We supply robot kits to schools, clubs and university labs. Our customers need a small four-wheel mecanum chassis that drives forwards, sideways and on the spot. They add their own computer, motor driver, battery and sensors, so we sell it without electronics but with motors and leads. Pupils put it together with hand tools.

It runs indoors on dry floors with tile joints, cables and door strips. A mecanum drive goes astray when a wheel leaves the floor, so all four must stay down. A camera and computer on board should also be cushioned from knocks and, as far as practical, from the wheels' own hum.

The maker assembles in house, has sheet-metal, machining and printing equipment, and buys from moulders, foundries, extruders, rubber shops and catalogue suppliers.

| Item | Target or limit |
|---|---|
| Volume | 2,000 a year |
| Overall size | at most 240 long, 230 wide, 90 mm high |
| Mass without payload | at most 700 g |
| Payload | 1 kg |
| Supply | 6 V, from the owner |
| Speed with payload, level floor | at least 0.5 m/s |
| Floor clearance between the wheels | at least 20 mm |
| Bump under one wheel, all four still carrying | 5 mm |
| Owner's driver | 1.5 A a channel; two-pole sockets, 2.0 mm pitch, anywhere on top |
| Owner's computers | M2.5 holes at 58 × 49, 58 × 23 and 86 × 58 mm |
| Owner's accessories | standard nuts for 6 mm slots, at least 110 mm of slot on each side |

---

**What the wheels must carry**

The chassis may weigh 0.7 kg and carries 1 kg. I expect about 0.63 kg, so each wheel bears 1.63 × 9.81 / 4 = 4 N. A brisk start at 1 m/s² needs 1.6 N, and floor drag at 5% of the weight adds 0.8 N. That is 0.6 N a wheel.

**1. Wheel size: 80 mm**

- The height limit rules out 100 mm wheels.
- A 60 mm wheel puts the axle at 30 mm. A gearbox 22 mm deep would then hang to 19 mm, under the 20 mm clearance.
- An 80 mm wheel puts the axle at 40 mm and leaves room for a floor plate under the motors.

**2. Motors: four plastic TT gear motors**

- At 0.6 N and 40 mm radius a wheel needs 0.024 N·m to start. The motor gives 0.08 N·m at stall and 0.02 N·m continuously.
- Without load it turns at 190 rpm on 6 V: π × 0.08 × 190 / 60 = 0.8 m/s. At rated torque about three quarters remains, 0.6 m/s.
- Steel-geared 25 mm motors weigh about 95 g each against 28 g. Four would add some 270 g and break the mass limit.
- The cans point to the middle. Turned outwards they would end 53 mm from the axle, 13 mm beyond the wheel, and take every collision.
- With a wheelbase of 133 mm the motors' tails stand 26.6 mm apart, which leaves room for the body's middle standoffs.

**3. Keeping four wheels down: two axles on rubber**

- A rigid frame lifts a wheel on the 5 mm bump.
- One pivoting axle follows the floor but passes every knock on through its pin. Four sprung arms do both jobs, with four pivots and four springs to fit.
- I put each pair of wheels on its own carrier and float the body on hollow silicone balls. They are spring, pivot and fastening in one.
- The bump tilts an axle by 5 / 168 rad, or 1.7°. Each carrier may roll 1.8° either way, and the two normally share the twist.

**4. Sizing the balls**

- Four damping balls a carrier stand in an 8.5 mm gap under the inner plate. One flatter ball above it, under the carrier's bridge, takes the rebound.
- With 1.0 mm walls in 50 Shore A I estimate 2 N/mm a damping ball. Eight give 16 N/mm, leaving out the two rebound balls, so the loaded body (11.4 N) sinks 0.7 mm.
- It bounces at √(16,000 / 1.2) / 2π = 18 Hz. The rollers hum at 9 × 190 / 60 = 28 Hz.
- Two rims inside each ball meet after 1.5 mm and end the travel on rubber.
- The nearest hard contact in height is a gearbox under a rail screw's tip, 3.2 mm apart. Full bounce and roll together use 3.1 mm, even with rail screws only 6 mm long. The 0.1 mm left doesn't cover tolerances or the stops' own squeeze, so these screws must become M3 × 5, which still fill 2.3 of the nut's 2.4 mm. The end caps' screw heads, 3.5 mm above the gearboxes, then come nearest and must be checked.

**5. Plates**

- All plates are 1.5 mm 5052-H32 aluminium, laser-cut and anodised. At 2,000 to 4,000 of each a year this needs no press tools.
- The carrier is bent up at both sides into motor brackets, 82 mm across. Separate brackets would add screws and let the axles go out of line.
- The motor threads are tapped after bending, because the lower ones lie close to the bends. M3 × 0.5 gives three turns in the sheet, and the plastic gearbox limits the clamp to about 240 N.
- The deck is 120 mm wide, 5.5 mm short of each wheel's inner face, because the wheels swing as a carrier yaws.

**6. Wheels and rollers**

- Nine barrel rollers at 45° stand on a 32 mm radius, 16 mm thick in the middle and 12.3 mm at the ends. Together they outline the 80 mm circle.
- A roller has a TPE tread on a PP tube and a PA6 bush at each end, turning on a fixed 2 mm steel pin. At 4 N a wheel, ball bearings aren't needed.
- Two ABS halves close over the pins' ends. Their lobes reach radius 39.1 mm, 0.9 mm off the floor; a 1.7° tilt takes about 0.45 mm of that.
- Sideways drive needs two hands of wheel, diagonally opposite, so the halves and caps are moulded in both hands.
- With 72,000 rollers a year, moulding is the natural process for the wheels' plastic pieces.

**7. From shaft to wheel**

- A PA6 coupling fits the shaft's flats and a 7 mm hexagon in the wheel. Crush ribs take up the play. A 2.5 × 30 mm screw draws the wheel on and carries no torque.
- The wheel's 4 N acts 24 mm outside the gearbox, which gives 97 N·mm. The rollers' side thrust of 0.6 N at the floor adds 0.6 × 40 = 24 N·mm. On a flatted nylon shaft with a section modulus of about 10 mm³ that is 12 MPa, reversing each turn. This shaft limits the payload.

**8. Places for the owner's things**

- The deck carries the three hole patterns, openings for leads and air, and slots for straps and sensors.
- Plain slots in sheet don't take slot nuts. Two sawn 1020 extrusions, 130 mm long, do. Their screw heads sit below the nuts' path.
- ABS caps close the rails' ends. A nut that slides in endwise needs one cap off first, and the deck before that, because a gearbox lies under the cap's screw. These screws are M3 × 6, which ends below the cap's slope and fills 2.3 of the nut's 2.4 mm. M3 × 10 would end nearly 2 mm above the slope, where it can scratch a pupil's hand.
- Each motor has two 24 AWG leads, tied at the gearbox neck and ending in a keyed 2.0 mm plug. They run about 220 mm from the tie, to reach a driver board anywhere on the deck. Its far corner is 149 mm off in plan and 25 mm up, 174 mm in all, which 160 mm would miss by 14 mm. Until they are plugged in, the leads lie on the inner plate in long flat coils, over 6 mm clear of the cable ties on the carriers.

**Making**

- Laser: deck, inner plate, bridges, carriers (then bent and tapped).
- Sawn and drilled: rails.
- Injection-moulded: wheel halves, hub caps, couplings, roller cores, bushes, end caps; treads moulded onto the cores.
- Pressed in silicone: both kinds of ball.
- Bought: motors, standoffs, pins, screws, nuts, ties, plugs.

**Assembly and service**

1. Press two bushes into each roller.
2. Stand nine pins in an inner wheel half, slide on the rollers, add the outer half and cap, and drive four screws from the inner side.
3. Screw two motors to each carrier and tie their leads. Add the short standoffs and button in the damping balls.
4. Fit rails and end caps to the deck.
5. Fit rebound balls and long standoffs to the inner plate, then button on both axles from below.
6. Screw on the bridges, lay the leads, and screw on the deck.
7. Press on couplings and wheels, and drive the centre screws.

A wheel comes off by one screw, reached through its cap. The motor's screws are then open.

Pupils need a cross-head driver, a 2.5 mm key, 4.5 and 5.5 mm spanners, and side cutters for the cable ties. Whether they can press in bushes and balls by hand is to be tried; if not, the maker must fit these.

**Check against the brief**

| Target | Verdict |
|---|---|
| Volume | met: processes suit 2,000 a year |
| Size | met: 213 × 205 × 80 mm |
| Mass | met by estimate: four wheels at 70 g, two carriers with motors at 93 g, body 164 g, about 630 g. This is the mass we state; the sellers' figure of 549 g is not reached |
| Payload 1 kg | to be tested: shaft life at 12 MPa |
| 6 V supply | met: motors rated for 6 to 9 V |
| Speed | to be tested: 0.6 m/s at rated torque, if drag stays within it |
| Clearance | met: 24 mm under the balls' flanges |
| 5 mm bump | to be tested: 1.7° of 1.8° if one carrier takes it all with the payload central, but a payload to one side uses up the same roll, so the balls' spacing stays open |
| Driver and plugs | current and pitch met: 1.2 A at stall on 6 V, 2.0 mm; the leads' reach to the deck's far corners is to be tested: about 220 mm for a way of 174 mm leaves 46 mm for bends |
| Computer holes | met: 2.7 mm holes at all three spacings |
| Slot | met: 130 mm each side |

**Weak spots**

- The balls soften knocks, but the payload leaves them only 1.5 − 0.7 = 0.8 mm before the stops, so how well must be measured. They isolate the hum only near the full 190 rpm and with at least about 0.9 kg on board. At 0.6 m/s, or 143 rpm, it is 9 × 143 / 60 = 21 Hz, close to the loaded body's own 18 Hz, and at 0.5 m/s it meets them. Balls half as stiff would bring the body to 18 / √2 = 13 Hz, but 1 kg only 10 mm off the middle would then tilt it 1.8°, all the roll that a carrier has for the 5 mm bump. Four wheels on the floor come first, but the brief wants the hum kept off as far as practical, and that isn't shown yet: softer balls, set wider and with more travel, must be worked out before release.
- The balls stand only 20 mm off the centre line. 1 kg carried 20 mm to one side puts 196 N·mm on 8 × 2 × 20² = 6,400 N·mm/rad and tilts the body about 1.8°, so heavy things belong in the middle. That leaves no free roll for the bump. Either the balls must stand wider and have more travel, or the buyer must say how far off the middle the payload may sit.
- Soft balls let a carrier yaw about 2° when its wheels pull against each other at rated torque. How far that turns the chassis off course must be measured; a wider ball spacing would reduce it.
- The last gear stage is highly stressed at stall, more so on 9 V. Its teeth carry 80 / 5.2 = 15 N on 6 V; if their stress, still to be worked out, is too high, another gearbox is needed.
- There are no encoders, brakes or seals.

design.py (build123d, millimetres) builds the pieces and their assembly, and ends with product, the parts list, where each made piece names the folder of its shop programs. Part 1 of 2:

FILE: design.py
"""Four-wheel mecanum robot chassis with rubber-sprung axle carriers. The front is at -y."""
import functools
import math

from build123d import *


# ---- Layout
WHEEL_D = 80
WHEEL_W = 37
TRACK = 168
WHEELBASE = 133
AXLE_Z = WHEEL_D / 2
AXLE_Y = WHEELBASE / 2
SHEET = 1.5
CARRIER_Z = 26  # undersides of the four layers, from here up
BALL_GAP = 8.5
SHORT_POST = 14
LONG_POST = 20
INNER_Z = CARRIER_Z + SHEET + BALL_GAP
BRIDGE_Z = CARRIER_Z + SHEET + SHORT_POST
DECK_Z = INNER_Z + SHEET + LONG_POST
REBOUND_GAP = BRIDGE_Z - INNER_Z - SHEET
CORNERS = {"front left": (1, -1), "front right": (-1, -1), "rear left": (1, 1), "rear right": (-1, 1)}  # signs of x and y
WHEEL_TURN = {"front left": 11, "front right": -3, "rear left": -13, "rear right": 5}

# ---- Standoffs and holes; places are (x, distance from the chassis's middle)
POST_AF = 4.5
POST_THREAD = 2.5
POST_SCREW_L = 6
POST_SCREW_HEAD = 4.3
POST_SCREW_LAND = 0.2
M25_HOLE = 2.7
M3_HOLE = 3.4
POST_SCREW_PROUD = (POST_SCREW_HEAD - M25_HOLE) / 2 + POST_SCREW_LAND  # the cone seats on the edge of a plain hole
NOSE_POST = (18.5, 88)
WAIST_POST = (36.5, 8)
OUTER_POST = (34, 79)
INNER_POST = (30.5, 58)

# ---- Damping balls
BALL_X = 20
BALL_ROWS = (48, 72)
REBOUND_Y = sum(BALL_ROWS) / 2
BALL_D = 18
BALL_HOLE = 9
BALL_NECK = BALL_HOLE + 0.5  # squeezed in its hole
BALL_BORE = 7
BALL_WALL = 1.0  # 2 N/mm in 50 Shore A: the loaded body bounces at 18 Hz, under the rollers' 28 Hz at 6 V
BALL_SEAT = 12
BALL_RIM = 10  # the necks run on inside as two rims, which meet after BOUNCE: a rubber stop of 16 N/mm a ball
BALL_FLANGE = 14
REBOUND_FLANGE = 12
FLANGE_T = 2
BOUNCE, TWIST = 1.5, 1.8  # a carrier's travel each way, mm and degrees; both at once lift a gearbox 3.1 of the 3.2 under a rail screw's tip

# ---- Plates
CARRIER_W = 82  # over the two motor brackets, which are bent up from it
CARRIER_FROM, CARRIER_TO = 40, 83
BEND_R = 1.5  # the tightest that 5052 bears
BRACKET_TOP = 52
BRACKET_CHAMFER = 9
SHAFT_SLOT_W, SHAFT_SLOT_H = 12, 16
PEG_HOLE = 4.5
MOUNT_THREAD, MOUNT_THREAD_PITCH = 3, 0.5  # tapped in the sheet: three turns, which strip at 1.2 kN, five times the clamp that the plastic gearbox bears
CARRIER_TIE_HOLE = (8, 55)
BRIDGE_TIE_HOLE = (13.5, 66)
EAR_R = 3.5
PLATE_R = 2
NOSE_Y = 93
NOSE_X = 24
INNER_X = 30
WAIST_X, WAIST_Y = 40, 11.5  # the ears end short of the motors' tails, which swing as a carrier yaws
POST_NOTCH_R = 5
DECK_W = 120
DECK_SHOULDER = (39, 78)
BOARD_PATTERNS = [(49, 58), (23, 58), (58, 86)]  # Raspberry Pi, Pi Zero and Jetson Nano, M2.5
INNER_NOSE_X, INNER_SHOULDER = 22, 76
BRIDGE_FROM, BRIDGE_WAIST_X, BRIDGE_EAR_Y = 53, 28, 75

# ---- Openings in the plates: (x, distance from the chassis's middle, width, length), each also mirrored
WINDOW_R = 4
DECK_WINDOWS = [(0, 0, 56, 48), (0, 50, 48, 32)]  # for cooling air and for the motor leads
DECK_SLOTS = [(35.5, 29, 6, 22), (35.5, 55, 6, 22), (0, 71.5, 60, M3_HOLE), (0, 78, 44, M3_HOLE), (0, 84.5, 26, M3_HOLE)]  # for straps and sensors
UNDER_RAIL_W, UNDER_RAIL_WEB = 14, 10
INNER_WINDOWS = [(0, 0, 24, 102), (0, 78.5, 22, 21)]
INNER_SLOTS = [(16.5, REBOUND_Y, 11, 8), (21, 0, 9, 44)]
CARRIER_WINDOWS = [(0, BALL_ROWS[1], 22, 14)]
BRIDGE_WINDOWS = [(0, 75, 48, 9)]
BRIDGE_SLOTS = [(17.5, 59, 16, 6)]

# ---- Rails: 1020 profile with one slot 6
RAIL_W, RAIL_H, RAIL_L = 20, 10, 130
RAIL_X = 50
RAIL_R, RAIL_FILLET = 1.2, 0.4
RAIL_WALL = 1.0
RAIL_SLOT, RAIL_LIP, RAIL_CHAMBER, RAIL_FLOOR = 6.2, 1.5, 11, 1.2
RAIL_BOLTS = (-21, 42)
RAIL_SCREW_L = 6
END_SCREW_L = 6  # ends below the cap's slope
END_L, END_COLLAR, END_TIP_W, END_TIP_H = 12, 2, 9, 3.5
END_NOSE_R, END_RIDGE_R = 2.5, 0.6
END_BOLT, END_FLOOR, END_NOTCH = 7, 2.2, 6.5
END_POCKET = [(5, 2), (8.9, 2), (8.9, 6.8)]
END_CORING = [([(0.6, 5), (3.2, 5), (3.2, 8.4), (0.6, 8.4)], 2.2), ([(4.4, 3), (8, 7.4), (4.4, 7.4)], 3.8)]  # outlines and depths, from the rail's side
NUT_AF, NUT_H = 5.5, 2.4

# ---- Rollers; lengths run from the roller's middle
ROLLERS = 9
ROLLER_TILT = 45
ROLLER_D = 16
ROLLER_END_D = 12.3
ROLLER_R = (WHEEL_D - ROLLER_D) / 2
TREAD_END = 16
TREAD_T = 0.9  # moulded onto the core
SEAM_W, SEAM_DEPTH = 0.3, 0.1  # the parting line round the tread's middle
CORE_BORE, CORE_SLOPE = 9, 0.01  # the bore at its ends, and its draft
SPIGOT_L, SPIGOT_PRESS, SPIGOT_WALL = 2.5, 0.2, 0.7  # each bush is pressed into the core up to its collar, and the lug keeps it there
COLLAR_D, COLLAR_L = 9.8, 0.8
BUSH_D, BUSH_T = 10.4, 1
THRUST_D, THRUST_L = 4.6, 0.2  # the boss that bears on the wheel's lug
BEARING_D, BEARING_L, BEARING_PLAY = 3.8, 3.5, 0.2
ROLLER_PLAY = 0.3  # at each end, between the bush and the lug
BUSH_L = COLLAR_L + BUSH_T + THRUST_L
LUG_AT = TREAD_END + BUSH_L + ROLLER_PLAY
PIN_D, PIN_L, PIN_END_PLAY = 2, 42, 0.3
POCKET_PRESS, POCKET_LEAD = 0.08, 0.5  # the inner half's pockets hold the pins upright while the outer half is put on

# ---- Wheel halves; z runs from the wheel's middle plane, angles from a roller's middle
FACE_Z = WHEEL_W / 2
RIM_R = 34.5
TOOTH_Z = 9.4
EDGE_R = 1.0
LOBE_ANGLE, LOBE_AT, LOBE_R, LOBE_FOOT, LOBE_BLEND = 24, 35.4, 3.8, 5.8, 3
LOBE_FLANK, LOBE_WIDEST = 28, 13.5
LOBE_BEVEL, LOBE_DROP, LOBE_DOME = 3, 3.6, 5  # the lobe's tip falls away from the face in a blend
LOBE_TIP = LOBE_AT + LOBE_R
FACET_APEX, FACET_CREASE, FACET_DEPTH = (24, 39.5), (RIM_R, 37), 4.5  # (radius, angle)
FACET_EDGES = [(RIM_R, 25.5), (RIM_R, 46.5)]
LUG_CORNER, LUG_SIZE = (29.4, 8), (9, 9.4)  # the solid round a pin's pocket
BORE_R, MOUTH_R = 22, 2.2
WALL, WEB = 1.0, 1.2  # of the drum and the rim, and of the drum's floor
WEB_WINDOWS, WEB_SPOKE = (6, 19), 6  # radii of the outer half's four openings, under the hub cap
NOTCH_Z = FACE_Z - 1.5
DRAFT = 1
HUB_D, HUB_Z = 11.8, 13.7
HEX_AF, HEX_L = 7, 7
HEX_DRAFT = 0.5
PILOT_D, PILOT_L = 6, 5.2
CENTRE_HOLE = 2.8
CENTRE_SCREW_L, CENTRE_SCREW_BITE = 30, 6
WHEEL_SCREW_R, WHEEL_SCREWS, WHEEL_SCREW_HOLE = 13.5, 4, 2.6
KEY_R, KEY_D = 18.5, 2.4

# ---- Hub cap
CAP_Z = 16.2
CAP_WALL = 1.0
CAP_DISH_R, CAP_DISH_DEPTH = 18.6, 3
CAP_BOSS_D, CAP_HOLE = 8.2, 5.4
CAP_POST_D, CAP_PILOT = 4.4, 1.8
CAP_R = BORE_R - 0.3
CAP_SKIRT = CAP_Z - 2.4
CAP_FLOOR = CAP_Z - CAP_DISH_DEPTH
DIMPLES, DIMPLE_R, DIMPLE_D, DIMPLE_TURN = 16, 20.2, 1.5, 12.5
SPOKES, SPOKE_TURN, SPOKE_W = 5, 25, 1.6
SPOKE_LOOP, SPOKE_BENDS = [(4.9, -3.2), (-2.3, -17.3), (2.8, -17), (9.1, -12.8)], (1.3, 6, 1.3)  # its corners, and the radii of the outer three
SPOKE_WEB = [(-1.2, -5.3), (3.1, -6.9), (4.8, -3.4)]  # ties each short spoke to the next long one

# ---- Coupling
COUPLING_D = 8.8
COUPLING_GAP = 1  # to the gearbox
SEAT_D, SEAT_T = 11.4, 1.2  # the flange that the wheel's hub is drawn against, with 48 mm2
RIB_PLAY, RIB_PRESS = 0.1, 0.15  # across both fits: the walls' play
RIB_R, RIB_AT = 0.3, 1.2  # the ribs stand off the middle of their flats, so that they carry torque

# ---- TT gear motor: the shaft is the z axis, the side that is screwed on lies on z = 0, the can points to -x
BOX_NOSE, BOX_BACK, BOX_W, BOX_T, BOX_SEAM = 11.3, -26.3, 22, 18.8, 8.3
BOX_WALL = 1.2
NECK_END, NECK_D, NECK_T = -37.2, 21.8, 17.1
LUG_X, LUG_W, LUG_T = 14.3, 5.6, 2.7
MOUNT_X, MOUNT_PITCH = -20.5, 17.5
MOUNT_HOLES = [(MOUNT_X, AXLE_Z - CARRIER_Z + side * MOUNT_PITCH / 2) for side in (-1, 1)]  # in the carrier's brackets
PEG_X, PEG_D = -11, 4
CASE_SCREW = (-24, 6)
HOOK_X = -33
SHAFT_D, SHAFT_FLAT, SHAFT_OUT = 5.4, 3.7, 9
CAN_D, CAN_T, CAN_END, BRUSH_END = 20.2, 15.1, -44.5, -49.6
CAN_Z = BOX_T / 2
ROTOR_D, ROTOR_END, REAR_BUSH_D = 2, -53.2, 9.2
STRAP_W, STRAP_T = 8.2, 0.8
TAG_X, TAG_Y, TAG_OUT = -46.5, 5.4, 2
COMMUTATOR_D, BRUSH_T, BRUSH_PRESS = 4, 0.15, 0.2  # the commutator bends each brush leaf aside
MODULE, PRESSURE_ANGLE, BACKLASH = 0.4, 25, 0.07
ADDENDUM, DEDENDUM = MODULE, 1.2 * MODULE
MOTOR_TEETH, CROWN_TEETH, PINION_TEETH, WHEEL_TEETH = 9, 27, 13, 26  # 3 x 2 x 2 x 2 x 2 = 48
GEAR_PITCH = MODULE * (PINION_TEETH + WHEEL_TEETH) / 2
GEAR_Z, GEAR_GAP, GEAR_PLAY, GEAR_PIN = 1.3, 0.25, 0.1, 1.5
GEAR_FACES = (2.6, 1.5, 1, 1.5)  # of the four spur wheels, from the output shaft back
GEAR_TOPS = [GEAR_Z + sum(GEAR_FACES[:k + 1]) + k * GEAR_GAP for k in range(len(GEAR_FACES))]
PINION_FEET = [GEAR_Z] + [top + GEAR_PLAY for top in GEAR_TOPS[:-1]]
CROWN_ROOT = CAN_Z + MODULE * (MOTOR_TEETH / 2 + 1.25)
CROWN_TOP = CROWN_ROOT + 1
CROWN_R = MODULE * CROWN_TEETH / 2 + 0.9
GEAR_HUB_R = GEAR_PITCH - CROWN_R - 0.2  # the second gear's hub passes the crown's rim
MOTOR_SCREW_L = 22
WHEEL_AT = (TRACK - CARRIER_W) / 2  # the wheel's middle plane
SHAFT_END = BOX_T + SHAFT_OUT
COUPLING_L = WHEEL_AT - HUB_Z - BOX_T - COUPLING_GAP
SOCKET_L = SHAFT_OUT - COUPLING_GAP
CENTRE_SEAT = SHAFT_END - CENTRE_SCREW_BITE + CENTRE_SCREW_L - WHEEL_AT

# ---- Motor leads
LEAD_D = 1.2  # 24 AWG, UL 1061
LEAD_Y, LEAD_Z = 6.3, CAN_Z - NECK_T / 2 - LEAD_D / 2  # on the flat of the gearbox's neck, beside the strap
TIE_X, TIE_W, TIE_T, TIE_HEAD = -35.8, 2.5, 1, (5, 3.6, 4.7)  # the cable tie that takes the leads' pull off the solder tags
PLUG_L, PLUG_W, PLUG_H, PLUG_PITCH = 6.8, 5.8, 4.5, 2  # JST PHR-2
PLUG_POLE_Z = 1.8
COIL_X, COIL_Y, COIL_RADII = (12.4, 20.1), 38, (10.4, 9, 7.6, 5)
COIL_SIDE = 15.2  # straight part of each half turn; the four cancel out in the plug's place
PLUG_AT = (19, COIL_Y - 2 * sum(r * (-1) ** k for k, r in enumerate(COIL_RADII)))

UP = (Align.CENTER, Align.CENTER, Align.MIN)
DOWN = (Align.CENTER, Align.CENTER, Align.MAX)
SLOPE = math.tan(math.radians(DRAFT))


def polar(radius, angle, z=0):
    return Vector(radius * math.cos(math.radians(angle)), radius * math.sin(math.radians(angle)), z)


def pair(x, y):
    return [(-x, y), (x, y)]


def four(x, y):
    return pair(x, -y) + pair(x, y)


def both_sides(half):
    """A closed outline from its +x half."""
    return half + [(-x, y) for x, y in reversed(half)]


def drafted(d, height):
    """Root radius, tip radius and height of a moulded boss, or of the pin that cores a hole."""
    return d / 2, d / 2 - SLOPE * height, height


# ================================================================ Plates
def openings(windows, slots, places):
    with BuildSketch() as cut:
        for x, y, width, length in windows:
            with Locations(*set(places(x, y))):
                RectangleRounded(width, length, WINDOW_R)
        for x, y, width, length in slots:
            with Locations(*set(places(x, y))):
                SlotOverall(max(width, length), min(width, length), rotation=90 * (length > width))
    return cut.sketch


def by_axle(x, y):
    return pair(x, y - AXLE_Y)


def deck_profile():
    shoulder_x, shoulder_y = DECK_SHOULDER
    front = [(NOSE_X, -NOSE_Y), (shoulder_x, -shoulder_y), (DECK_W / 2, -shoulder_y)]
    cap_bolt = RAIL_L / 2 + END_BOLT
    bolts = [-cap_bolt, *RAIL_BOLTS, cap_bolt]
    with BuildSketch() as deck:
        Polygon(*both_sides(front + [(x, -y) for x, y in reversed(front)]), align=None)
        fillet(deck.vertices(), PLATE_R)
        with Locations(*four(*NOSE_POST), *four(*WAIST_POST), *[p for w, l in BOARD_PATTERNS for p in four(w / 2, l / 2)]):
            Circle(M25_HOLE / 2, mode=Mode.SUBTRACT)
        with Locations(*[p for y in bolts for p in pair(RAIL_X, y)]):
            Circle(M3_HOLE / 2, mode=Mode.SUBTRACT)
        for start, end in zip(bolts, bolts[1:]):
            with Locations(*pair(RAIL_X, (start + end) / 2)):
                RectangleRounded(UNDER_RAIL_W, end - start - UNDER_RAIL_WEB, WINDOW_R, mode=Mode.SUBTRACT)
        add(openings(DECK_WINDOWS, DECK_SLOTS, four), mode=Mode.SUBTRACT)
    return deck.sketch


def make_top_deck():
    with BuildPart() as deck:
        extrude(deck_profile(), amount=SHEET)
    return deck.part


def inner_plate_profile():
    front = [(INNER_NOSE_X, -NOSE_Y), (INNER_X, -INNER_SHOULDER), (INNER_X, -WAIST_Y), (WAIST_X, -WAIST_Y)]
    with BuildSketch() as plate:
        Polygon(*both_sides(front + [(x, -y) for x, y in reversed(front)]), align=None)
        with Locations(*four(*INNER_POST)):
            Circle(POST_NOTCH_R, mode=Mode.SUBTRACT)  # room for the carriers' standoffs
        fillet(plate.vertices(), PLATE_R)
        with Locations(*four(*NOSE_POST), *four(*WAIST_POST)):
            Circle(M25_HOLE / 2, mode=Mode.SUBTRACT)
        with Locations(*[p for y in BALL_ROWS for p in four(BALL_X, y)], (0, -REBOUND_Y), (0, REBOUND_Y)):
            Circle(BALL_HOLE / 2, mode=Mode.SUBTRACT)
        add(openings(INNER_WINDOWS, INNER_SLOTS, four), mode=Mode.SUBTRACT)
    return plate.sketch


def make_inner_plate():
    with BuildPart() as plate:
        extrude(inner_plate_profile(), amount=SHEET)
    return plate.part


def carrier_floor_profile():
    """The flat between the two bends; y runs from the axle."""
    with BuildSketch() as floor:
        with Locations((0, (CARRIER_FROM + CARRIER_TO) / 2 - AXLE_Y)):
            Rectangle(CARRIER_W - 2 * (SHEET + BEND_R), CARRIER_TO - CARRIER_FROM)
        for places, d in (([OUTER_POST, INNER_POST], M25_HOLE), ([(BALL_X, y) for y in BALL_ROWS], BALL_HOLE), ([CARRIER_TIE_HOLE], M3_HOLE)):
            with Locations(*[p for x, y in places for p in by_axle(x, y)]):
                Circle(d / 2, mode=Mode.SUBTRACT)
        add(openings(CARRIER_WINDOWS, [], by_axle), mode=Mode.SUBTRACT)
    return floor.sketch


def bracket_profile():
    """One motor bracket above its bend: x runs along the chassis from the axle, y up from the carrier's underside."""
    back, front, foot, top = CARRIER_FROM - AXLE_Y, CARRIER_TO - AXLE_Y, SHEET + BEND_R, BRACKET_TOP - CARRIER_Z
    with BuildSketch() as bracket:
        Polygon((back, foot), (front, foot), (front, top - BRACKET_CHAMFER), (front - BRACKET_CHAMFER, top), (back, top), align=None)
        fillet([v for v in bracket.vertices() if v.Y > foot + 1], PLATE_R)
        with Locations((0, AXLE_Z - CARRIER_Z)):
            SlotOverall(SHAFT_SLOT_H, SHAFT_SLOT_W, rotation=90, mode=Mode.SUBTRACT)
            with Locations((PEG_X, 0)):
                Circle(PEG_HOLE / 2, mode=Mode.SUBTRACT)
    return bracket.sketch


def make_axle_carrier():
    flat = CARRIER_W / 2 - SHEET - BEND_R
    with BuildPart() as carrier:
        extrude(carrier_floor_profile(), amount=SHEET)
        with BuildSketch(Plane.XZ.offset(AXLE_Y - CARRIER_FROM)):
            with Locations((flat, SHEET + BEND_R)):
                Circle(SHEET + BEND_R)
                Circle(BEND_R, mode=Mode.SUBTRACT)
                Rectangle(2 * (SHEET + BEND_R), 2 * (SHEET + BEND_R), align=(Align.MIN, Align.MAX), mode=Mode.INTERSECT)
            mirror(about=Plane.YZ)
        extrude(amount=CARRIER_FROM - CARRIER_TO)
        with BuildSketch(Plane.YZ.offset(CARRIER_W / 2 - SHEET), Plane.YZ.offset(-CARRIER_W / 2)):
            add(bracket_profile())
            with Locations(*MOUNT_HOLES):
                Circle(MOUNT_THREAD / 2, mode=Mode.SUBTRACT)
        extrude(amount=SHEET)
    return carrier.part


def bridge_profile():
    """y runs from the axle. The waist clears the motors' inner shafts."""
    outer_ear, inner_ear, inner_end = OUTER_POST[0] + EAR_R, INNER_POST[0] + EAR_R, INNER_POST[1] + EAR_R
    half = [(inner_ear, BRIDGE_FROM), (inner_ear, inner_end), (BRIDGE_WAIST_X, inner_end), (BRIDGE_WAIST_X, BRIDGE_EAR_Y), (outer_ear, BRIDGE_EAR_Y), (outer_ear, CARRIER_TO)]
    with BuildSketch() as bridge:
        Polygon(*both_sides([(x, y - AXLE_Y) for x, y in half]), align=None)
        fillet(bridge.vertices(), PLATE_R)
        for places, d in (([OUTER_POST, INNER_POST], M25_HOLE), ([BRIDGE_TIE_HOLE], M3_HOLE)):
            with Locations(*[p for x, y in places for p in by_axle(x, y)]):
                Circle(d / 2, mode=Mode.SUBTRACT)
        with Locations((0, REBOUND_Y - AXLE_Y)):
            Circle(BALL_HOLE / 2, mode=Mode.SUBTRACT)
        add(openings(BRIDGE_WINDOWS, BRIDGE_SLOTS, by_axle), mode=Mode.SUBTRACT)
    return bridge.sketch


def make_carrier_bridge():
    with BuildPart() as bridge:
        extrude(bridge_profile(), amount=SHEET)
    return bridge.part


# ================================================================ Rails
def rail_profile():
    slot, chamber, under_lip = RAIL_SLOT / 2, RAIL_CHAMBER / 2, RAIL_H - RAIL_LIP
    knee = under_lip - 1.8
    heel = knee - (chamber - slot)
    side = RAIL_W / 2 - RAIL_WALL
    with BuildSketch() as rail:
        with Locations((0, RAIL_H / 2)):
            RectangleRounded(RAIL_W, RAIL_H, RAIL_R)
        Polygon(*both_sides([(slot, RAIL_FLOOR), (slot, heel), (chamber, knee), (chamber, under_lip), (slot, under_lip), (slot, RAIL_H + 1)]), align=None, mode=Mode.SUBTRACT)
        with BuildSketch(mode=Mode.SUBTRACT):  # a void on each side
            Polygon((slot + RAIL_WALL, RAIL_WALL), (side, RAIL_WALL), (side, RAIL_H - RAIL_WALL), (chamber + RAIL_WALL, RAIL_H - RAIL_WALL),
                    (chamber + RAIL_WALL, knee - 0.4), (slot + RAIL_WALL, heel - 0.4), align=None)
            mirror(about=Plane.YZ)
        fillet([v for v in rail.vertices() if abs(v.X) < chamber + 0.01 or 0 < round(v.Y, 2) < RAIL_H and abs(v.X) < side + 0.01], RAIL_FILLET)
    return rail.sketch


def make_rail():
    with BuildPart() as rail:
        with BuildSketch(Plane.XZ):
            add(rail_profile())
        extrude(amount=RAIL_L / 2, both=True)
        with Locations(*[(0, y, 0) for y in RAIL_BOLTS]):
            Cylinder(M3_HOLE / 2, RAIL_FLOOR, align=UP, mode=Mode.SUBTRACT)
    return rail.part


def make_rail_end_cap():
    """The rail's end lies on y = 0. It is drawn from its mould along y."""
    lean = SLOPE * END_L
    with BuildPart() as cap:
        for y, less in ((0, 0), (END_L, lean)):
            with BuildSketch(Plane.XZ.offset(-y)):
                RectangleRounded(RAIL_W - 2 * less, RAIL_H - less, RAIL_R, align=(Align.CENTER, Align.MIN))
        loft(ruled=True)
        with BuildPart(mode=Mode.INTERSECT) as nose:
            flare = (RAIL_W - END_TIP_W) / 2 / (END_L - END_COLLAR)
            with BuildSketch() as plan:
                Polygon(*both_sides([(RAIL_W / 2 + flare * (END_COLLAR + 3), -3), (END_TIP_W / 2, END_L)]), align=None)
                fillet(plan.vertices().group_by(Axis.Y)[-1], END_NOSE_R)
            extrude(amount=2 * RAIL_H)
            slope = Plane((0, END_L, END_TIP_H), z_dir=(0, RAIL_H - END_TIP_H, END_L - END_COLLAR))
            split(bisect_by=slope, keep=Keep.BOTTOM)
            fillet([e for e in nose.faces().filter_by(slope)[0].edges() if e.center().Y > -2.9], END_RIDGE_R)
        for width, floor in ((NUT_AF + 0.25, END_FLOOR), (END_NOTCH, END_FLOOR + NUT_H / 2)):  # the notch's narrow foot keeps the nut from turning
            with BuildSketch(Plane.XY.offset(floor)):
                with Locations((0, END_BOLT)):
                    Circle(END_NOTCH / 2 + 0.1)
                    Rectangle(2 * width, END_L, align=(Align.CENTER, Align.MIN))
                    Polygon(*both_sides([(width / 2 - lean, -END_L), (width / 2 + lean, END_L)]), align=None, mode=Mode.INTERSECT)
            extrude(amount=RAIL_H, mode=Mode.SUBTRACT)
        with Locations((0, END_BOLT)):
            Cylinder(M3_HOLE / 2, END_FLOOR, align=UP, mode=Mode.SUBTRACT)
        with BuildSketch(Plane.XZ.offset(-END_L)) as pockets:
            Polygon(*END_POCKET, align=None)
            fillet(pockets.vertices(), 0.6)
            mirror(about=Plane.YZ)
        extrude(amount=END_L - END_COLLAR, taper=DRAFT, mode=Mode.SUBTRACT)
        for corners, depth in END_CORING:
            with BuildSketch(Plane.XZ) as coring:
                Polygon(*corners, align=None)
                fillet(coring.vertices(), 0.5)
                mirror(about=Plane.YZ)
            extrude(amount=-depth, taper=DRAFT, mode=Mode.SUBTRACT)
        with BuildSketch(Plane.XZ):  # tongue in the rail's slot
            with Locations((0, RAIL_FLOOR + 0.3)):
                Rectangle(RAIL_SLOT - 0.5, 2, align=(Align.CENTER, Align.MIN))
        extrude(amount=2.5, taper=3)
    return cap.part


# ================================================================ Damping balls
def ball(gap, flange_d):
    """A hollow ball about z whose two necks button into plates that stand gap apart."""
    belly, neck, top = gap / 2, gap / 2 + SHEET, gap / 2 + SHEET + FLANGE_T
    hollow, inside = BALL_SEAT / 2 - BALL_WALL / 3, belly - BALL_WALL
    with BuildPart() as part:
        with BuildSketch(Plane.XZ):
            with BuildLine():
                ThreePointArc((BALL_SEAT / 2, -belly), (BALL_D / 2, 0), (BALL_SEAT / 2, belly))
                ThreePointArc((hollow, -inside), (BALL_D / 2 - BALL_WALL, 0), (hollow, inside))
                for s in (-1, 1):
                    Polyline((BALL_SEAT / 2, s * belly), (BALL_NECK / 2, s * belly), (BALL_NECK / 2, s * neck), (flange_d / 2, s * neck), (flange_d / 2, s * (top - 0.8)),
                             (BALL_HOLE / 2, s * top), (BALL_BORE / 2, s * top), (BALL_BORE / 2, s * BOUNCE / 2), (BALL_RIM / 2, s * BOUNCE / 2), (hollow, s * inside))
            make_face()
        revolve(axis=Axis.Z)
    return part.part


def make_damping_ball():
    return ball(BALL_GAP, BALL_FLANGE)


def make_rebound_ball():
    return ball(REBOUND_GAP, REBOUND_FLANGE)


# ================================================================ Rollers
def barrel(under, along):
    """(radius, z) on the roller's arc, so far under its tread."""
    sag = (ROLLER_D - ROLLER_END_D) / 2
    arc = (TREAD_END**2 + sag**2) / (2 * sag)
    return ROLLER_D / 2 - under - arc + math.sqrt(arc**2 - along**2), along


def make_roller_tread():
    with BuildPart() as tread:
        with BuildSketch(Plane.XZ) as section:
            with BuildLine():
                ThreePointArc(*[barrel(TREAD_T, z) for z in (-TREAD_END, 0, TREAD_END)])
                for s in (-1, 1):
                    ThreePointArc(*[barrel(0, s * z) for z in (SEAM_W / 2, TREAD_END / 2, TREAD_END)])
                    Line(barrel(0, s * TREAD_END), barrel(TREAD_T, s * TREAD_END))
                    Line(barrel(0, s * SEAM_W / 2), barrel(SEAM_DEPTH, 0))
            make_face()
            fillet([v for v in section.vertices() if abs(v.X - ROLLER_END_D / 2) < 0.01], 0.4)
        revolve(axis=Axis.Z)
    return tread.part


def make_roller_core():
    """A barrel-shaped tube in one piece, with draft from both ends of its bore"""
    with BuildPart() as core:
        with BuildSketch(Plane.XZ):
            with BuildLine():
                ThreePointArc(*[barrel(TREAD_T, z) for z in (-TREAD_END, 0, TREAD_END)])
                for s in (-1, 1):
                    Polyline(barrel(TREAD_T, s * TREAD_END), (CORE_BORE / 2, s * TREAD_END), (CORE_BORE / 2 - CORE_SLOPE * TREAD_END, 0))
            make_face()
        revolve(axis=Axis.Z)
    return core.part


def make_roller_bush():
    """The collar's shoulder, which stops on the core's end, lies on z = 0; the bush turns on the pin."""
    spigot, bore, hub = (CORE_BORE + SPIGOT_PRESS) / 2, (PIN_D + BEARING_PLAY) / 2, BEARING_D / 2
    hollow, face, foot = spigot - SPIGOT_WALL, COLLAR_L + BUSH_T, BUSH_L - BEARING_L
    with BuildPart() as bush:
        with BuildSketch(Plane.XZ) as section:
            Polygon((bore, BUSH_L - 0.3), (bore + 0.3, BUSH_L), (THRUST_D / 2, BUSH_L), (THRUST_D / 2 + THRUST_L, face), (BUSH_D / 2 - 0.05, face), (BUSH_D / 2, COLLAR_L),
                    (COLLAR_D / 2, COLLAR_L), (COLLAR_D / 2 - 0.02, 0), (spigot, 0), (spigot - CORE_SLOPE * (SPIGOT_L - 0.5), 0.5 - SPIGOT_L), (spigot - 0.25, -SPIGOT_L), (hollow, -SPIGOT_L),
                    (hollow - 0.05, COLLAR_L), (hub + 0.05, COLLAR_L), (hub, foot), (bore + 0.3, foot), (bore, foot + 0.3), align=None)
            fillet([v for v in section.vertices() if v.X > COLLAR_D / 2 and abs(v.Y - face) < 0.01], 0.4)
        revolve(axis=Axis.Z)
    return bush.part


ROLLER_PLANE = Plane((ROLLER_R, 0, 0), x_dir=(1, 0, 0), z_dir=(0, math.cos(math.radians(ROLLER_TILT)), math.sin(math.radians(ROLLER_TILT))))


def by_roller(along, above):
    """(y, z) in the wheel of a place so far along the first roller's axis and above it."""
    point = ROLLER_PLANE.from_local_coords((0, -above, along))
    return point.Y, point.Z


# ================================================================ Wheel halves
def facet(lower):
    """The V-shaped scoop between two lobes, or with lower the same V under the wall."""
    apex, crease = polar(*FACET_APEX, FACE_Z - lower), polar(*FACET_CREASE, FACE_Z - FACET_DEPTH - lower)
    run = crease - apex
    corners = [crease] + [crease + (polar(*edge, FACE_Z - lower) - crease) * 2 for edge in FACET_EDGES]
    with BuildPart() as scoop:
        extrude(Face(Wire.make_polygon([corner + run * 0.6 for corner in corners])), amount=run.length * 1.7, dir=-run.normalized())
    return scoop.part


@functools.cache
def half_front():
    """What both halves show: the lobed, faceted rim and its bore, before the back is hollowed."""
    low = TOOTH_Z - 1
    with BuildPart() as front:
        with BuildSketch(Plane.XY.offset(low)) as outline:
            Circle(RIM_R)
            with BuildSketch(mode=Mode.PRIVATE) as lobe:
                touch = Vector(LOBE_AT, 0) + polar(LOBE_R, 90 - LOBE_FLANK)
                foot = touch + polar(2 * (LOBE_FOOT - touch.Y) + 2, 180 - LOBE_FLANK)
                with BuildLine():
                    ThreePointArc((touch.X, -touch.Y), (LOBE_TIP, 0), touch)
                    Polyline(touch, foot, (foot.X, -foot.Y), (touch.X, -touch.Y))
                make_face()
            with PolarLocations(0, ROLLERS, LOBE_ANGLE):
                add(lobe.sketch)
            fillet([v for v in outline.vertices() if abs(math.hypot(v.X, v.Y) - RIM_R) < 0.01], LOBE_BLEND)
        extrude(amount=FACE_Z + 1 - low, taper=DRAFT)
        with BuildSketch(Plane.XZ) as dome:
            Polygon((0, low), (LOBE_TIP + LOBE_BEVEL, low), (LOBE_TIP + LOBE_BEVEL, FACE_Z - 2 * LOBE_DROP), (LOBE_TIP - LOBE_BEVEL, FACE_Z), (0, FACE_Z), align=None)
            fillet(dome.vertices().group_by(Axis.Y)[-1].sort_by(Axis.X)[-1], LOBE_DOME)
        revolve(axis=Axis.Z, mode=Mode.INTERSECT)
        with PolarLocations(0, ROLLERS):
            add(facet(0), mode=Mode.SUBTRACT)
        walls = [f for f in front.faces() if abs(f.normal_at().Z) < 0.1]
        tops = [e for f in front.faces() if f.normal_at().Z > 0.3 for e in f.edges()]
        fillet([e for f in walls for e in f.edges() if e in tops], EDGE_R)
        with Locations((0, 0, low)):
            Cylinder(BORE_R + 2, low + PILOT_L + 1, align=DOWN)
        with BuildSketch(Plane.XZ) as bore:
            Polygon((0, WEB), (BORE_R - SLOPE * (CAP_Z - WEB), WEB), (BORE_R + SLOPE * (FACE_Z - CAP_Z), FACE_Z), (BORE_R + 3, FACE_Z), (BORE_R + 3, FACE_Z + 1), (0, FACE_Z + 1), align=None)
            fillet([v for v in bore.vertices() if abs(v.Y - FACE_Z) < 0.01 and v.X < BORE_R + 1], MOUTH_R)
            fillet([v for v in bore.vertices() if abs(v.Y - WEB) < 0.01 and v.X > 1], 0.6)
        revolve(axis=Axis.Z, mode=Mode.SUBTRACT)
    return front.part


def roller_room():
    """The tooth-shaped gap that one roller needs in a half, and the pocket that grips its pin."""
    lug_y = LUG_AT / math.cos(math.radians(ROLLER_TILT))
    (y0, z0), (y1, z1) = by_roller(7, ROLLER_D / 2 + 0.3), by_roller(17, ROLLER_END_D / 2 + 0.7)
    side = lambda z: y0 + (y1 - y0) * (z - z0) / (z1 - z0)
    floor, radius = PIN_L / 2 + PIN_END_PLAY, (PIN_D - POCKET_PRESS) / 2
    corner = by_roller(floor - 0.2, -PIN_D / 2)
    with BuildPart() as room:
        for along, more in ((LUG_AT - 0.2, POCKET_LEAD + 0.2), (LUG_AT + POCKET_LEAD, 0), (floor, 0)):
            with BuildSketch(ROLLER_PLANE.offset(along)):
                Circle(radius + more)
                Polygon(*both_sides([(radius + more, 0), (radius + more + 0.3, 9)]), align=None)
        loft(ruled=True)
        split(bisect_by=Plane((0, *corner), z_dir=(0, 1, 2 * SLOPE)), keep=Keep.BOTTOM)
        with BuildSketch(Plane.YZ.offset(BORE_R + 3)) as gap:
            Polygon((side(TOOTH_Z) - 3, TOOTH_Z - 2), (lug_y - TOOTH_Z + 2, TOOTH_Z - 2), (lug_y - TOOTH_Z + 2, TOOTH_Z), (lug_y - TOOTH_Z, TOOTH_Z), (lug_y - NOTCH_Z, NOTCH_Z), (side(NOTCH_Z), NOTCH_Z),
                    (side(TOOTH_Z), TOOTH_Z), (side(TOOTH_Z) - 3, TOOTH_Z), align=None)
            fillet([v for v in gap.vertices() if abs(v.Y - TOOTH_Z) < 0.01 and side(TOOTH_Z) - 1 < v.X < lug_y - TOOTH_Z + 1], 3)
        extrude(amount=WHEEL_D / 2 - BORE_R)
    return room.part


@functools.cache
def half_back():
    """All that is hollow behind a half: it leaves one even wall, the drum and nine lugs. Inside."""
    drum = lambda z: BORE_R + WALL + SLOPE * (z - CAP_Z)
    skirt, ceiling, reach = RIM_R - WALL - 0.3, FACE_Z - WALL, WHEEL_D
    with BuildPart() as back:
        with BuildSketch(Plane.XZ) as ring:
            Polygon((drum(TOOTH_Z), TOOTH_Z), (skirt + 0.15, TOOTH_Z), (skirt, ceiling), (drum(ceiling), ceiling), align=None)
            fillet(ring.vertices().group_by(Axis.Y)[-1].sort_by(Axis.X)[0], MOUTH_R - WALL)
        revolve(axis=Axis.Z)
        with PolarLocations(0, ROLLERS):
            add(facet(WALL + 0.35), mode=Mode.SUBTRACT)
        with BuildSketch(Plane.XY.offset(FACE_Z)):
            with PolarLocations(0, ROLLERS):
                with Locations(LUG_CORNER):
                    RectangleRounded(*LUG_SIZE, 1, align=(Align.MIN, Align.MIN))
        extrude(amount=TOOTH_Z - FACE_Z - 1, taper=DRAFT, mode=Mode.SUBTRACT)
        with BuildSketch(Plane.XZ):
            with BuildLine():
                Polyline((RIM_R + 0.3, TOOTH_Z), (drum(TOOTH_Z), TOOTH_Z), (drum(0), 0), (0, 0), (0, -15), (reach, -15), (reach, LOBE_WIDEST), (LOBE_TIP + 0.1, LOBE_WIDEST))
                ThreePointArc((LOBE_TIP + 0.1, LOBE_WIDEST), (LOBE_TIP - 1.5, TOOTH_Z + 1.6), (RIM_R + 0.3, TOOTH_Z))  # rounds the lobes from behind
            make_face()
        revolve(axis=Axis.Z)
        with PolarLocations(0, ROLLERS):
            add(roller_room())
    return back.part


def half_sides(outer):
    """The front and the hollow back of the outer or the inner half, each with its side of the hub. Hub."""
    with BuildPart() as front:
        add(half_front())
        if outer:
            with Locations((0, 0, WEB)):
                Cone(*drafted(PILOT_D, CENTRE_SEAT - WEB), align=UP)  # seat of the centre screw
            with BuildSketch() as windows:
                Circle(WEB_WINDOWS[1])
                Circle(WEB_WINDOWS[0], mode=Mode.SUBTRACT)
                with PolarLocations(WHEEL_SCREW_R, WHEEL_SCREWS):
                    Rectangle(BORE_R, WEB_SPOKE, mode=Mode.SUBTRACT)
                fillet(windows.vertices(), 1)
            extrude(amount=2 * WEB, both=True, mode=Mode.SUBTRACT)
        else:
            with Locations((0, 0, WEB)):
                Cone(*drafted(HUB_D, HUB_Z - WEB), align=UP)
            with BuildPart():  # four gussets
                with BuildSketch(Plane.XY.offset(WEB - 0.2)):
                    for angle in (45, 135):
                        Rectangle(HUB_D + 12, WEB, rotation=angle)
                extrude(amount=4, taper=DRAFT)
                with Locations((0, 0, WEB - 0.2)):
                    Cone(HUB_D / 2 + 5.5, HUB_D / 2 - 0.5, 4, align=UP, mode=Mode.INTERSECT)
            with BuildSketch(Plane.XY.offset(HUB_Z)):
                RegularPolygon(HEX_AF / 2, 6, major_radius=False)
            extrude(amount=-HEX_L - 0.2, taper=HEX_DRAFT, mode=Mode.SUBTRACT)
            with Locations((0, 0, HUB_Z)):
                Cone(HEX_AF / 2 - 0.1, HEX_AF / 2 + 0.6, 0.7, align=DOWN, mode=Mode.SUBTRACT)
            with Locations((KEY_R, 0, 0)):
                Cylinder(KEY_D / 2 + 0.1, 4 * WEB, mode=Mode.SUBTRACT)
        with Locations((0, 0, -PILOT_L - 0.5)):
            Cone(CENTRE_HOLE / 2, CENTRE_HOLE / 2 + 0.15, PILOT_L + 1 + CENTRE_SEAT, align=UP, mode=Mode.SUBTRACT)
        with PolarLocations(WHEEL_SCREW_R, WHEEL_SCREWS):
            Cylinder(WHEEL_SCREW_HOLE / 2, 4 * WEB, mode=Mode.SUBTRACT)
    with BuildPart() as back:
        add(half_back())
        if outer:
            for x, d, length in ((0, PILOT_D - 0.2, PILOT_L), (KEY_R, KEY_D, 2)):  # pilot and clocking peg
                with BuildPart(mode=Mode.SUBTRACT) as peg:
                    with Locations(Location((x, 0, 0), (180, 0, 0))):
                        Cone(*drafted(d, length), align=UP)
                    chamfer(peg.edges().sort_by(Axis.Z)[0], 0.3)
        else:
            Cone(*drafted(PILOT_D, PILOT_L), align=UP)
            Cone(PILOT_D / 2 + 0.4, PILOT_D / 2 - 0.1, 0.5, align=UP)
    return front.part, back.part


@functools.cache
def wheel_half(outer):
    front, back = half_sides(outer)
    with BuildPart() as half:
        add(front)
        add(back, mode=Mode.SUBTRACT)
    return half.part


def other_hand(part):
    with BuildPart() as mirrored:
        add(part)
        mirror(about=Plane.XZ, mode=Mode.REPLACE)
    return mirrored.part


def make_outer_half_a():
    return wheel_half(True)


def make_inner_half_a():
    return wheel_half(False)


def make_outer_half_b():
    return other_hand(wheel_half(True))


def make_inner_half_b():
    return other_hand(wheel_half(False))


# ================================================================ Hub cap and coupling
def dish(under, rim):
    """The cap's dished face as lines from the axis out to the radius rim, so far under it."""
    flat = (CAP_DISH_R - 5, CAP_FLOOR - under)
    edge = (CAP_DISH_R + under * 0.4, CAP_Z - under)
    return [Edge.make_line((0, flat[1]), flat), Edge.make_tangent_arc(flat, (1, 0), edge), Edge.make_line(edge, (rim, edge[1]))]


@functools.cache
def cap_sides():
    """The cap's show side and its hollow back."""
    top, inside, reach = CAP_Z - 0.35, CAP_R - CAP_WALL, 3 * CAP_R
    with BuildPart() as front:
        with BuildSketch(Plane.XZ) as section:
            with BuildLine():
                add(dish(0, CAP_R - 0.05))
                Polyline((CAP_R - 0.05, CAP_Z), (CAP_R, CAP_SKIRT), (CAP_R, 0), (0, 0), (0, CAP_FLOOR))
            make_face()
            fillet(section.vertices().group_by(Axis.Y)[-1], 0.4)
        revolve(axis=Axis.Z)
        with BuildSketch(mode=Mode.PRIVATE) as loop:
            Polygon(*SPOKE_LOOP, align=None)
            for corner, radius in zip(SPOKE_LOOP[1:], SPOKE_BENDS):
                fillet(loop.vertices().sort_by_distance((*corner, 0))[0], radius)
        with BuildPart(mode=Mode.PRIVATE) as spoke:
            with BuildSketch(Plane.XY.offset(CAP_FLOOR - 0.2)):
                add(loop.sketch)
                offset(amount=SPOKE_W / 2)
            extrude(amount=top - CAP_FLOOR + 0.2, taper=6)
            with BuildSketch(Plane.XY.offset(top)) as panel:
                add(loop.sketch)
                offset(amount=0.25 - SPOKE_W / 2, kind=Kind.INTERSECTION)
                fillet(panel.vertices().sort_by(Axis.Y)[-1], 0.6)
            extrude(amount=CAP_FLOOR - top - 0.2, taper=6, mode=Mode.SUBTRACT)
            fillet(spoke.faces().sort_by(Axis.Z)[-1].edges(), 0.35)
        with BuildPart(mode=Mode.PRIVATE) as root:  # the long spoke runs on into the boss and out to the rim
            start, end = Vector(SPOKE_LOOP[0]), Vector(SPOKE_LOOP[-1])
            way = (start - end).normalized()
            start, end = start + way * 3, end - way * 3.2
            with BuildSketch(Plane.XY.offset(CAP_FLOOR - 0.2)):
                SlotCenterPoint((start + end) / 2, start, SPOKE_W - 0.4)
            extrude(amount=top - CAP_FLOOR + 0.05, taper=4)
            with BuildSketch(Plane.XY.offset(CAP_FLOOR - 0.2)):
                Polygon(*SPOKE_WEB, align=None)
            extrude(amount=top - CAP_FLOOR - 0.2, taper=4)
        with PolarLocations(0, SPOKES, SPOKE_TURN):
            add(spoke.part)
        with PolarLocations(0, SPOKES, SPOKE_TURN):
            add(root.part)
        with BuildPart() as boss:
            with Locations((0, 0, CAP_FLOOR - 0.2)):
                Cone(CAP_BOSS_D / 2, CAP_BOSS_D / 2 - 0.2, CAP_DISH_DEPTH + 0.1, align=UP)
            fillet(boss.edges().sort_by(Axis.Z)[-1], 0.8)
        with Locations((0, 0, CAP_FLOOR - 2)):
            Cone(CAP_HOLE / 2 - 0.1, CAP_HOLE / 2, CAP_DISH_DEPTH + 2, align=UP, mode=Mode.SUBTRACT)
        with Locations((0, 0, CAP_Z + 0.01)):
            with PolarLocations(DIMPLE_R, DIMPLES, DIMPLE_TURN):
                Cone(DIMPLE_D / 4, DIMPLE_D / 2, 0.3, align=DOWN, mode=Mode.SUBTRACT)
    with BuildPart() as back:
        with BuildSketch(Plane.XZ):
            with BuildLine():
                add(dish(CAP_WALL, inside))
                Polyline((inside, CAP_Z - CAP_WALL), (inside + 0.05, CAP_SKIRT), (reach, CAP_SKIRT), (reach, -15), (0, -15), (0, CAP_FLOOR - CAP_WALL))
            make_face()
        revolve(axis=Axis.Z)
        with Locations((0, 0, WEB)):  # bosses for the wheel's four screws
            with PolarLocations(WHEEL_SCREW_R, WHEEL_SCREWS):
                Cone(CAP_POST_D / 2, CAP_POST_D / 2 + 0.15, CAP_FLOOR - WEB, align=UP, mode=Mode.SUBTRACT)
                Cone(CAP_PILOT / 2, CAP_PILOT / 2 - 0.11, CAP_FLOOR - CAP_WALL - WEB, align=UP)
                Cone(WHEEL_SCREW_HOLE / 2, CAP_PILOT / 2 - 0.1, 0.4, align=UP)  # lead-in
    return front.part, back.part


@functools.cache
def make_hub_cap_a():
    front, back = cap_sides()
    with BuildPart() as cap:
        add(front)
        add(back, mode=Mode.SUBTRACT)
    return cap.part


def make_hub_cap_b():
    return other_hand(make_hub_cap_a())


def coupling_socket():
    """The room for the TT motor's 5.4 shaft with flats 3.7 apart, and for its lead-in."""
    sunk = RIB_R - RIB_PRESS / 2
    with BuildPart() as socket:
        with BuildSketch():
            Circle((SHAFT_D + RIB_PLAY) / 2)
            Rectangle(SHAFT_FLAT + RIB_PLAY, COUPLING_D, mode=Mode.INTERSECT)
            with Locations(*four(SHAFT_FLAT / 2 + sunk, RIB_AT), *[(0, s * (SHAFT_D / 2 + sunk)) for s in (-1, 1)]):
                Circle(RIB_R, mode=Mode.SUBTRACT)
        extrude(amount=SOCKET_L)
        Cone(SHAFT_D / 2 + 0.4, SHAFT_FLAT / 2 - 0.2, 1, align=UP)
    return socket.part


def make_coupling():
    """The end toward the gearbox lies on z = 0."""
    neck, rib_x = COUPLING_L - SEAT_T, (HEX_AF + RIB_PRESS) / 2 - RIB_R
    with BuildPart() as coupling:
        Cone(COUPLING_D / 2 - 0.05, COUPLING_D / 2 + 0.05, neck, align=UP)
        with Locations((0, 0, neck)):
            Cone(*drafted(SEAT_D, SEAT_T), align=UP)
        with BuildPart():
            with BuildSketch(Plane.XY.offset(COUPLING_L)):
                RegularPolygon((HEX_AF - RIB_PLAY) / 2, 6, major_radius=False)
            extrude(amount=HEX_L, taper=HEX_DRAFT)
            for side in (-1, 1):
                with Locations((0, 0, COUPLING_L)):
                    with PolarLocations(0, 3, 30 * side):
                        with Locations((rib_x, side * RIB_AT)):
                            Cone(RIB_R, RIB_R - HEX_L * math.tan(math.radians(HEX_DRAFT)), HEX_L, align=UP)
            with Locations((0, 0, COUPLING_L)):
                Cone(HEX_AF / 2 + HEX_L - 0.3, HEX_AF / 2 - 0.3, HEX_L, align=UP, mode=Mode.INTERSECT)  # lead-in
        add(coupling_socket(), mode=Mode.SUBTRACT)
        with Locations((0, 0, SOCKET_L)):
            Cone(CENTRE_HOLE / 2, CENTRE_HOLE / 2 + 0.1, COUPLING_L + HEX_L - SOCKET_L, align=UP, mode=Mode.SUBTRACT)
    return coupling.part


# ================================================================ TT gear motor (bought)
MOTOR_PLANE = Plane((0, 0, CAN_Z), x_dir=(0, 1, 0), z_dir=(1, 0, 0))
CASE_SCREWS = [(CASE_SCREW[0], s * CASE_SCREW[1]) for s in (-1, 1)]
MOUNTS = [(MOUNT_X, s * MOUNT_PITCH / 2) for s in (-1, 1)]
GEAR_PINS = [(-GEAR_PITCH, 0), (-2 * GEAR_PITCH, 0)]


def can_section(d, across):
    with BuildSketch() as section:
        Circle(d / 2)
        Rectangle(d + 1, across, mode=Mode.INTERSECT)
    return section.sketch

def gear_section(teeth):
    pitch = MODULE * teeth / 2
    base = pitch * math.cos(math.radians(PRESSURE_ANGLE))
    half_tooth = math.degrees((math.pi * MODULE - BACKLASH) / 4 / pitch)
    involute = lambda r: math.degrees(math.tan(a := math.acos(min(base / r, 1))) - a)
    flank = [(r, half_tooth + involute(pitch) - involute(r)) for r in (pitch - DEDENDUM, pitch, pitch + ADDENDUM)]
    with BuildSketch() as gear:
        with BuildLine():
            for k in range(teeth):
                at = 360 * k / teeth
                for side in (-1, 1):
                    ThreePointArc(*[polar(r, at + side * half) for r, half in flank])
                Line(polar(flank[2][0], at - flank[2][1]), polar(flank[2][0], at + flank[2][1]))
                Line(polar(flank[0][0], at + flank[0][1]), polar(flank[0][0], at + 360 / teeth - flank[0][1]))
        make_face()
    return gear.sketch


@functools.cache
def gearbox_case():
    middle = ((BOX_NOSE + BOX_BACK) / 2, 0)
    with BuildPart() as case:
        with Locations(middle):
            Box(BOX_NOSE - BOX_BACK, BOX_W, BOX_T, align=UP)
        fillet(case.edges().filter_by(Axis.Z).group_by(Axis.X)[-1], 4.5)
        fillet([e for e in case.faces().sort_by(Axis.Z)[-1].edges() if e.center().X > BOX_BACK + 1], 0.9)
        extrude(MOTOR_PLANE.offset(BOX_BACK) * can_section(NECK_D, NECK_T), amount=NECK_END - BOX_BACK)
        extrude(MOTOR_PLANE.offset(BOX_BACK) * can_section(CAN_D, CAN_T), amount=NECK_END - BOX_BACK, mode=Mode.SUBTRACT)
        with Locations((HOOK_X, 0, CAN_Z - NECK_T / 2 - 0.4), (HOOK_X, 0, CAN_Z + NECK_T / 2 + 0.4)):
            Box(3, 5, 0.8)  # hooks for the strap
        with BuildSketch(Plane.XY.offset(BOX_SEAM - 0.9)):
            with Locations((LUG_X - 1.5, 0)):
                RectangleRounded(LUG_W + 3, LUG_W, 1)
            with Locations((LUG_X, 0)):
                Circle(1.4, mode=Mode.SUBTRACT)
        extrude(amount=LUG_T)
        with Locations((0, 0, BOX_T)):
            Cylinder(3.6, 0.6, align=UP)
        with Locations((PEG_X, 0)):
            Cylinder(PEG_D / 2, 1.8, align=DOWN)
        with BuildSketch(Plane.XY.offset(BOX_WALL)):  # gear room
            with Locations(middle):
                RectangleRounded(BOX_NOSE - BOX_BACK - 2 * BOX_WALL, BOX_W - 2 * BOX_WALL, 3.3)
            with Locations(*MOUNTS, *CASE_SCREWS):
                Circle(2.6, mode=Mode.SUBTRACT)
        extrude(amount=BOX_T - 2 * BOX_WALL, mode=Mode.SUBTRACT)
        with Locations(*[(x, y, BOX_T) for x, y in GEAR_PINS]):  # seats of the gear pins
            Cylinder(1.6, BOX_T - CROWN_TOP - 0.1, align=DOWN)
        with Locations(*[(x, y, CAN_Z) for x, y in GEAR_PINS]):
            Cylinder(GEAR_PIN / 2, BOX_T - 1, mode=Mode.SUBTRACT)
        with Locations(MOTOR_PLANE.offset(BOX_BACK)):
            Cylinder(3.1, 4, mode=Mode.SUBTRACT)
        Cylinder(SHAFT_D / 2 + 0.1, 3 * BOX_T, mode=Mode.SUBTRACT)
        with Locations(*MOUNTS):
            Cylinder(3.1 / 2, 3 * BOX_T, mode=Mode.SUBTRACT)
        with Locations(*[(x, y, BOX_T) for x, y in CASE_SCREWS]):
            CounterBoreHole(0.9, 1.6, 2, 16)
    return case.part


def case_half(keep):
    with BuildPart() as half:
        add(gearbox_case())
        split(bisect_by=Plane.XY.offset(BOX_SEAM), keep=keep)
        chamfer([e for e in half.edges() if abs(e.center().Z - BOX_SEAM) < 0.01 and e.length > 10 and abs(abs(e.center().Y) - BOX_W / 2) < 0.01], 0.1)
    return half.part


def make_gearbox_base():
    return case_half(Keep.BOTTOM)


def make_gearbox_lid():
    return case_half(Keep.TOP)


def make_gearbox_screw():
    with BuildPart() as screw:
        Cylinder(1.5, 1.3, align=UP)
        Cylinder(0.9, 13, align=DOWN)
        with Locations((0, 0, 1.3)):
            Box(2, 0.5, 0.7, align=DOWN, mode=Mode.SUBTRACT)
            Box(0.5, 2, 0.7, align=DOWN, mode=Mode.SUBTRACT)
    return screw.part


def make_gear_pin():
    with BuildPart() as pin:
        Cylinder(GEAR_PIN / 2, BOX_T - 1)
    return pin.part


def step_gear(stage, hub_below, hub_above):
    """A pinion under a wheel, so many stages back from the output; its hubs keep it at its height on the pin."""
    height, face = GEAR_TOPS[stage + 1] - PINION_FEET[stage], GEAR_FACES[stage + 1]
    with BuildPart() as gear:
        extrude(gear_section(PINION_TEETH), amount=height - face, dir=(0, 0, 1))
        extrude(Plane.XY.offset(height - face) * gear_section(WHEEL_TEETH), amount=face, dir=(0, 0, 1))
        with Locations((0, 0, -hub_below)):
            Cylinder(GEAR_HUB_R, hub_below + height + hub_above, align=UP)
        Cylinder(GEAR_PIN / 2 + 0.04, 2 * BOX_T, mode=Mode.SUBTRACT)
    return gear.part


def make_fourth_gear():
    return step_gear(0, 0, 0)


def make_third_gear():
    return step_gear(1, PINION_FEET[1] - GEAR_Z, 0)


def make_second_gear():
    return step_gear(2, 0, CROWN_TOP - GEAR_TOPS[-1])


def make_crown_gear():
    low, pitch = PINION_FEET[-1], MODULE * CROWN_TEETH / 2
    with BuildPart() as gear:
        extrude(Plane.XY.offset(low) * gear_section(PINION_TEETH), amount=CROWN_ROOT - low, dir=(0, 0, 1))
        with Locations((0, 0, CROWN_ROOT)):
            Cylinder(CROWN_R, CROWN_TOP - CROWN_ROOT, align=UP)
        with BuildPart(mode=Mode.PRIVATE) as tooth:
            with BuildSketch(Plane.YZ.offset(pitch - 0.3)):
                Polygon(*both_sides([(0.06, CROWN_ROOT - 2.1 * MODULE), (0.38, CROWN_ROOT)]), align=None)
            extrude(amount=1.1)
        with PolarLocations(0, CROWN_TEETH):
            add(tooth.part)
        Cylinder(GEAR_PIN / 2 + 0.04, BOX_T, align=UP, mode=Mode.SUBTRACT)
    return gear.part


def make_output_shaft():
    gear_top, waist = GEAR_TOPS[0], GEAR_TOPS[-1] - GEAR_TOPS[0] + 2 * GEAR_GAP
    with BuildPart() as shaft:
        with BuildSketch(Plane.XY.offset(-SHAFT_OUT)):
            Circle(SHAFT_D / 2)
            Rectangle(SHAFT_FLAT, SHAFT_D + 1, mode=Mode.INTERSECT)
        extrude(amount=BOX_T + 2 * SHAFT_OUT)
        chamfer(shaft.edges().group_by(Axis.Z)[0] + shaft.edges().group_by(Axis.Z)[-1], 0.3)
        Cylinder(SHAFT_D / 2, BOX_T + 0.6, align=UP)
        with Locations((0, 0, gear_top)):  # waist beside the step gears
            Cylinder(SHAFT_D, waist, align=UP, mode=Mode.SUBTRACT)
            Cylinder(2, waist, align=UP)
        extrude(Plane.XY.offset(GEAR_Z) * gear_section(WHEEL_TEETH), amount=gear_top - GEAR_Z, dir=(0, 0, 1))
        with Locations((0, 0, BOX_T - BOX_WALL - 0.1)):
            Cylinder(SHAFT_D / 2 + 0.8, 1, align=DOWN)  # thrust collar
        with Locations((0, 0, SHAFT_END), (0, 0, -SHAFT_OUT)):
            Cylinder(0.95, 16, mode=Mode.SUBTRACT)  # for the wheel's centre screw
    return shaft.part


def make_motor_can():
    with BuildPart() as can:
        extrude(MOTOR_PLANE.offset(BOX_BACK) * can_section(CAN_D, CAN_T), amount=CAN_END - BOX_BACK)
        extrude(MOTOR_PLANE.offset(BOX_BACK - 0.6) * can_section(CAN_D - 1.2, CAN_T - 1.2), amount=CAN_END - BOX_BACK, mode=Mode.SUBTRACT)
        with Locations(MOTOR_PLANE.offset(BOX_BACK)):
            Cylinder(3, 1.6, align=UP)  # front bush
            Cylinder(ROTOR_D / 2 + 0.03, 6, mode=Mode.SUBTRACT)
    return can.part


def make_motor_magnet():
    with BuildPart() as magnet:
        with BuildSketch(MOTOR_PLANE.offset(BOX_BACK - 3)):
            add(can_section(CAN_D - 1.2, CAN_T - 2.4))
            Circle(6.7, mode=Mode.SUBTRACT)
            with Locations((3.5, 0)):
                Rectangle(CAN_D, CAN_D, align=(Align.MIN, Align.CENTER), mode=Mode.INTERSECT)
        extrude(amount=-12)
    return magnet.part


def make_brush_cap():
    with BuildPart() as cap:
        extrude(MOTOR_PLANE.offset(CAN_END) * can_section(CAN_D, CAN_T), amount=BRUSH_END - CAN_END)
        fillet(cap.faces().sort_by(Axis.X)[0].edges().filter_by(GeomType.CIRCLE), 2.5)
        extrude(MOTOR_PLANE.offset(CAN_END) * can_section(CAN_D - 4, CAN_T - 3), amount=BRUSH_END - CAN_END + 1.2, mode=Mode.SUBTRACT)
        with Locations(MOTOR_PLANE.offset(BRUSH_END)):
            Cylinder(REAR_BUSH_D / 2, 2.3, align=DOWN)
            Cylinder(ROTOR_D / 2 + 0.03, 8, mode=Mode.SUBTRACT)
        with Locations(*[(TAG_X, s * TAG_Y, CAN_Z - CAN_T / 2) for s in (-1, 1)]):
            Box(2, 0.3, 8, mode=Mode.SUBTRACT)
    return cap.part


def make_motor_brush():
    """A solder tag and the brush leaf that runs on from it to the commutator; built about the tag's root."""
    tip = COMMUTATOR_D / 2 - BRUSH_PRESS - TAG_Y
    with BuildPart() as brush:
        with BuildSketch(Plane.YZ):
            Polygon((-0.15, -TAG_OUT), (0.15, -TAG_OUT), (0.15, 2.2), (tip + BRUSH_T, 6.2), (tip + BRUSH_T, 8.6), (tip, 8.6), (tip, 6.1), (-0.15, 2.1), align=None)
        extrude(amount=1, both=True)
        with Locations(Plane((0, 0, 0.9 - TAG_OUT), z_dir=(0, 1, 0))):
            Cylinder(0.45, 1, mode=Mode.SUBTRACT)
    return brush.part


def make_armature():
    """Shaft, three-pole stack with its windings, commutator and pinion, along z."""
    with BuildPart() as rotor:
        with Locations((0, 0, ROTOR_END)):
            Cylinder(ROTOR_D / 2, -20 - ROTOR_END, align=UP)
        with BuildSketch(Plane.XY.offset(BOX_BACK - 4.5)):
            Circle(6.3)
            Circle(5.2, mode=Mode.SUBTRACT)
            with PolarLocations(6, 3, 60):
                Rectangle(3, 1.6, mode=Mode.SUBTRACT)
            with PolarLocations(2.7, 3):
                Rectangle(5.6, 1.8)
        extrude(amount=-9)
        with Locations((0, 0, BOX_BACK - 9)):
            with PolarLocations(3.2, 3):
                Box(2.8, 4.4, 12)
        with Locations((0, 0, BRUSH_END + 1.3)):
            Cylinder(COMMUTATOR_D / 2, 4.5, align=UP)
        with Locations((0, 0, BOX_BACK - 0.7)):
            Cylinder(1.8, 1.5, align=DOWN)
        extrude(Plane.XY.offset(-24) * gear_section(MOTOR_TEETH), amount=4, dir=(0, 0, 1))
    return rotor.part
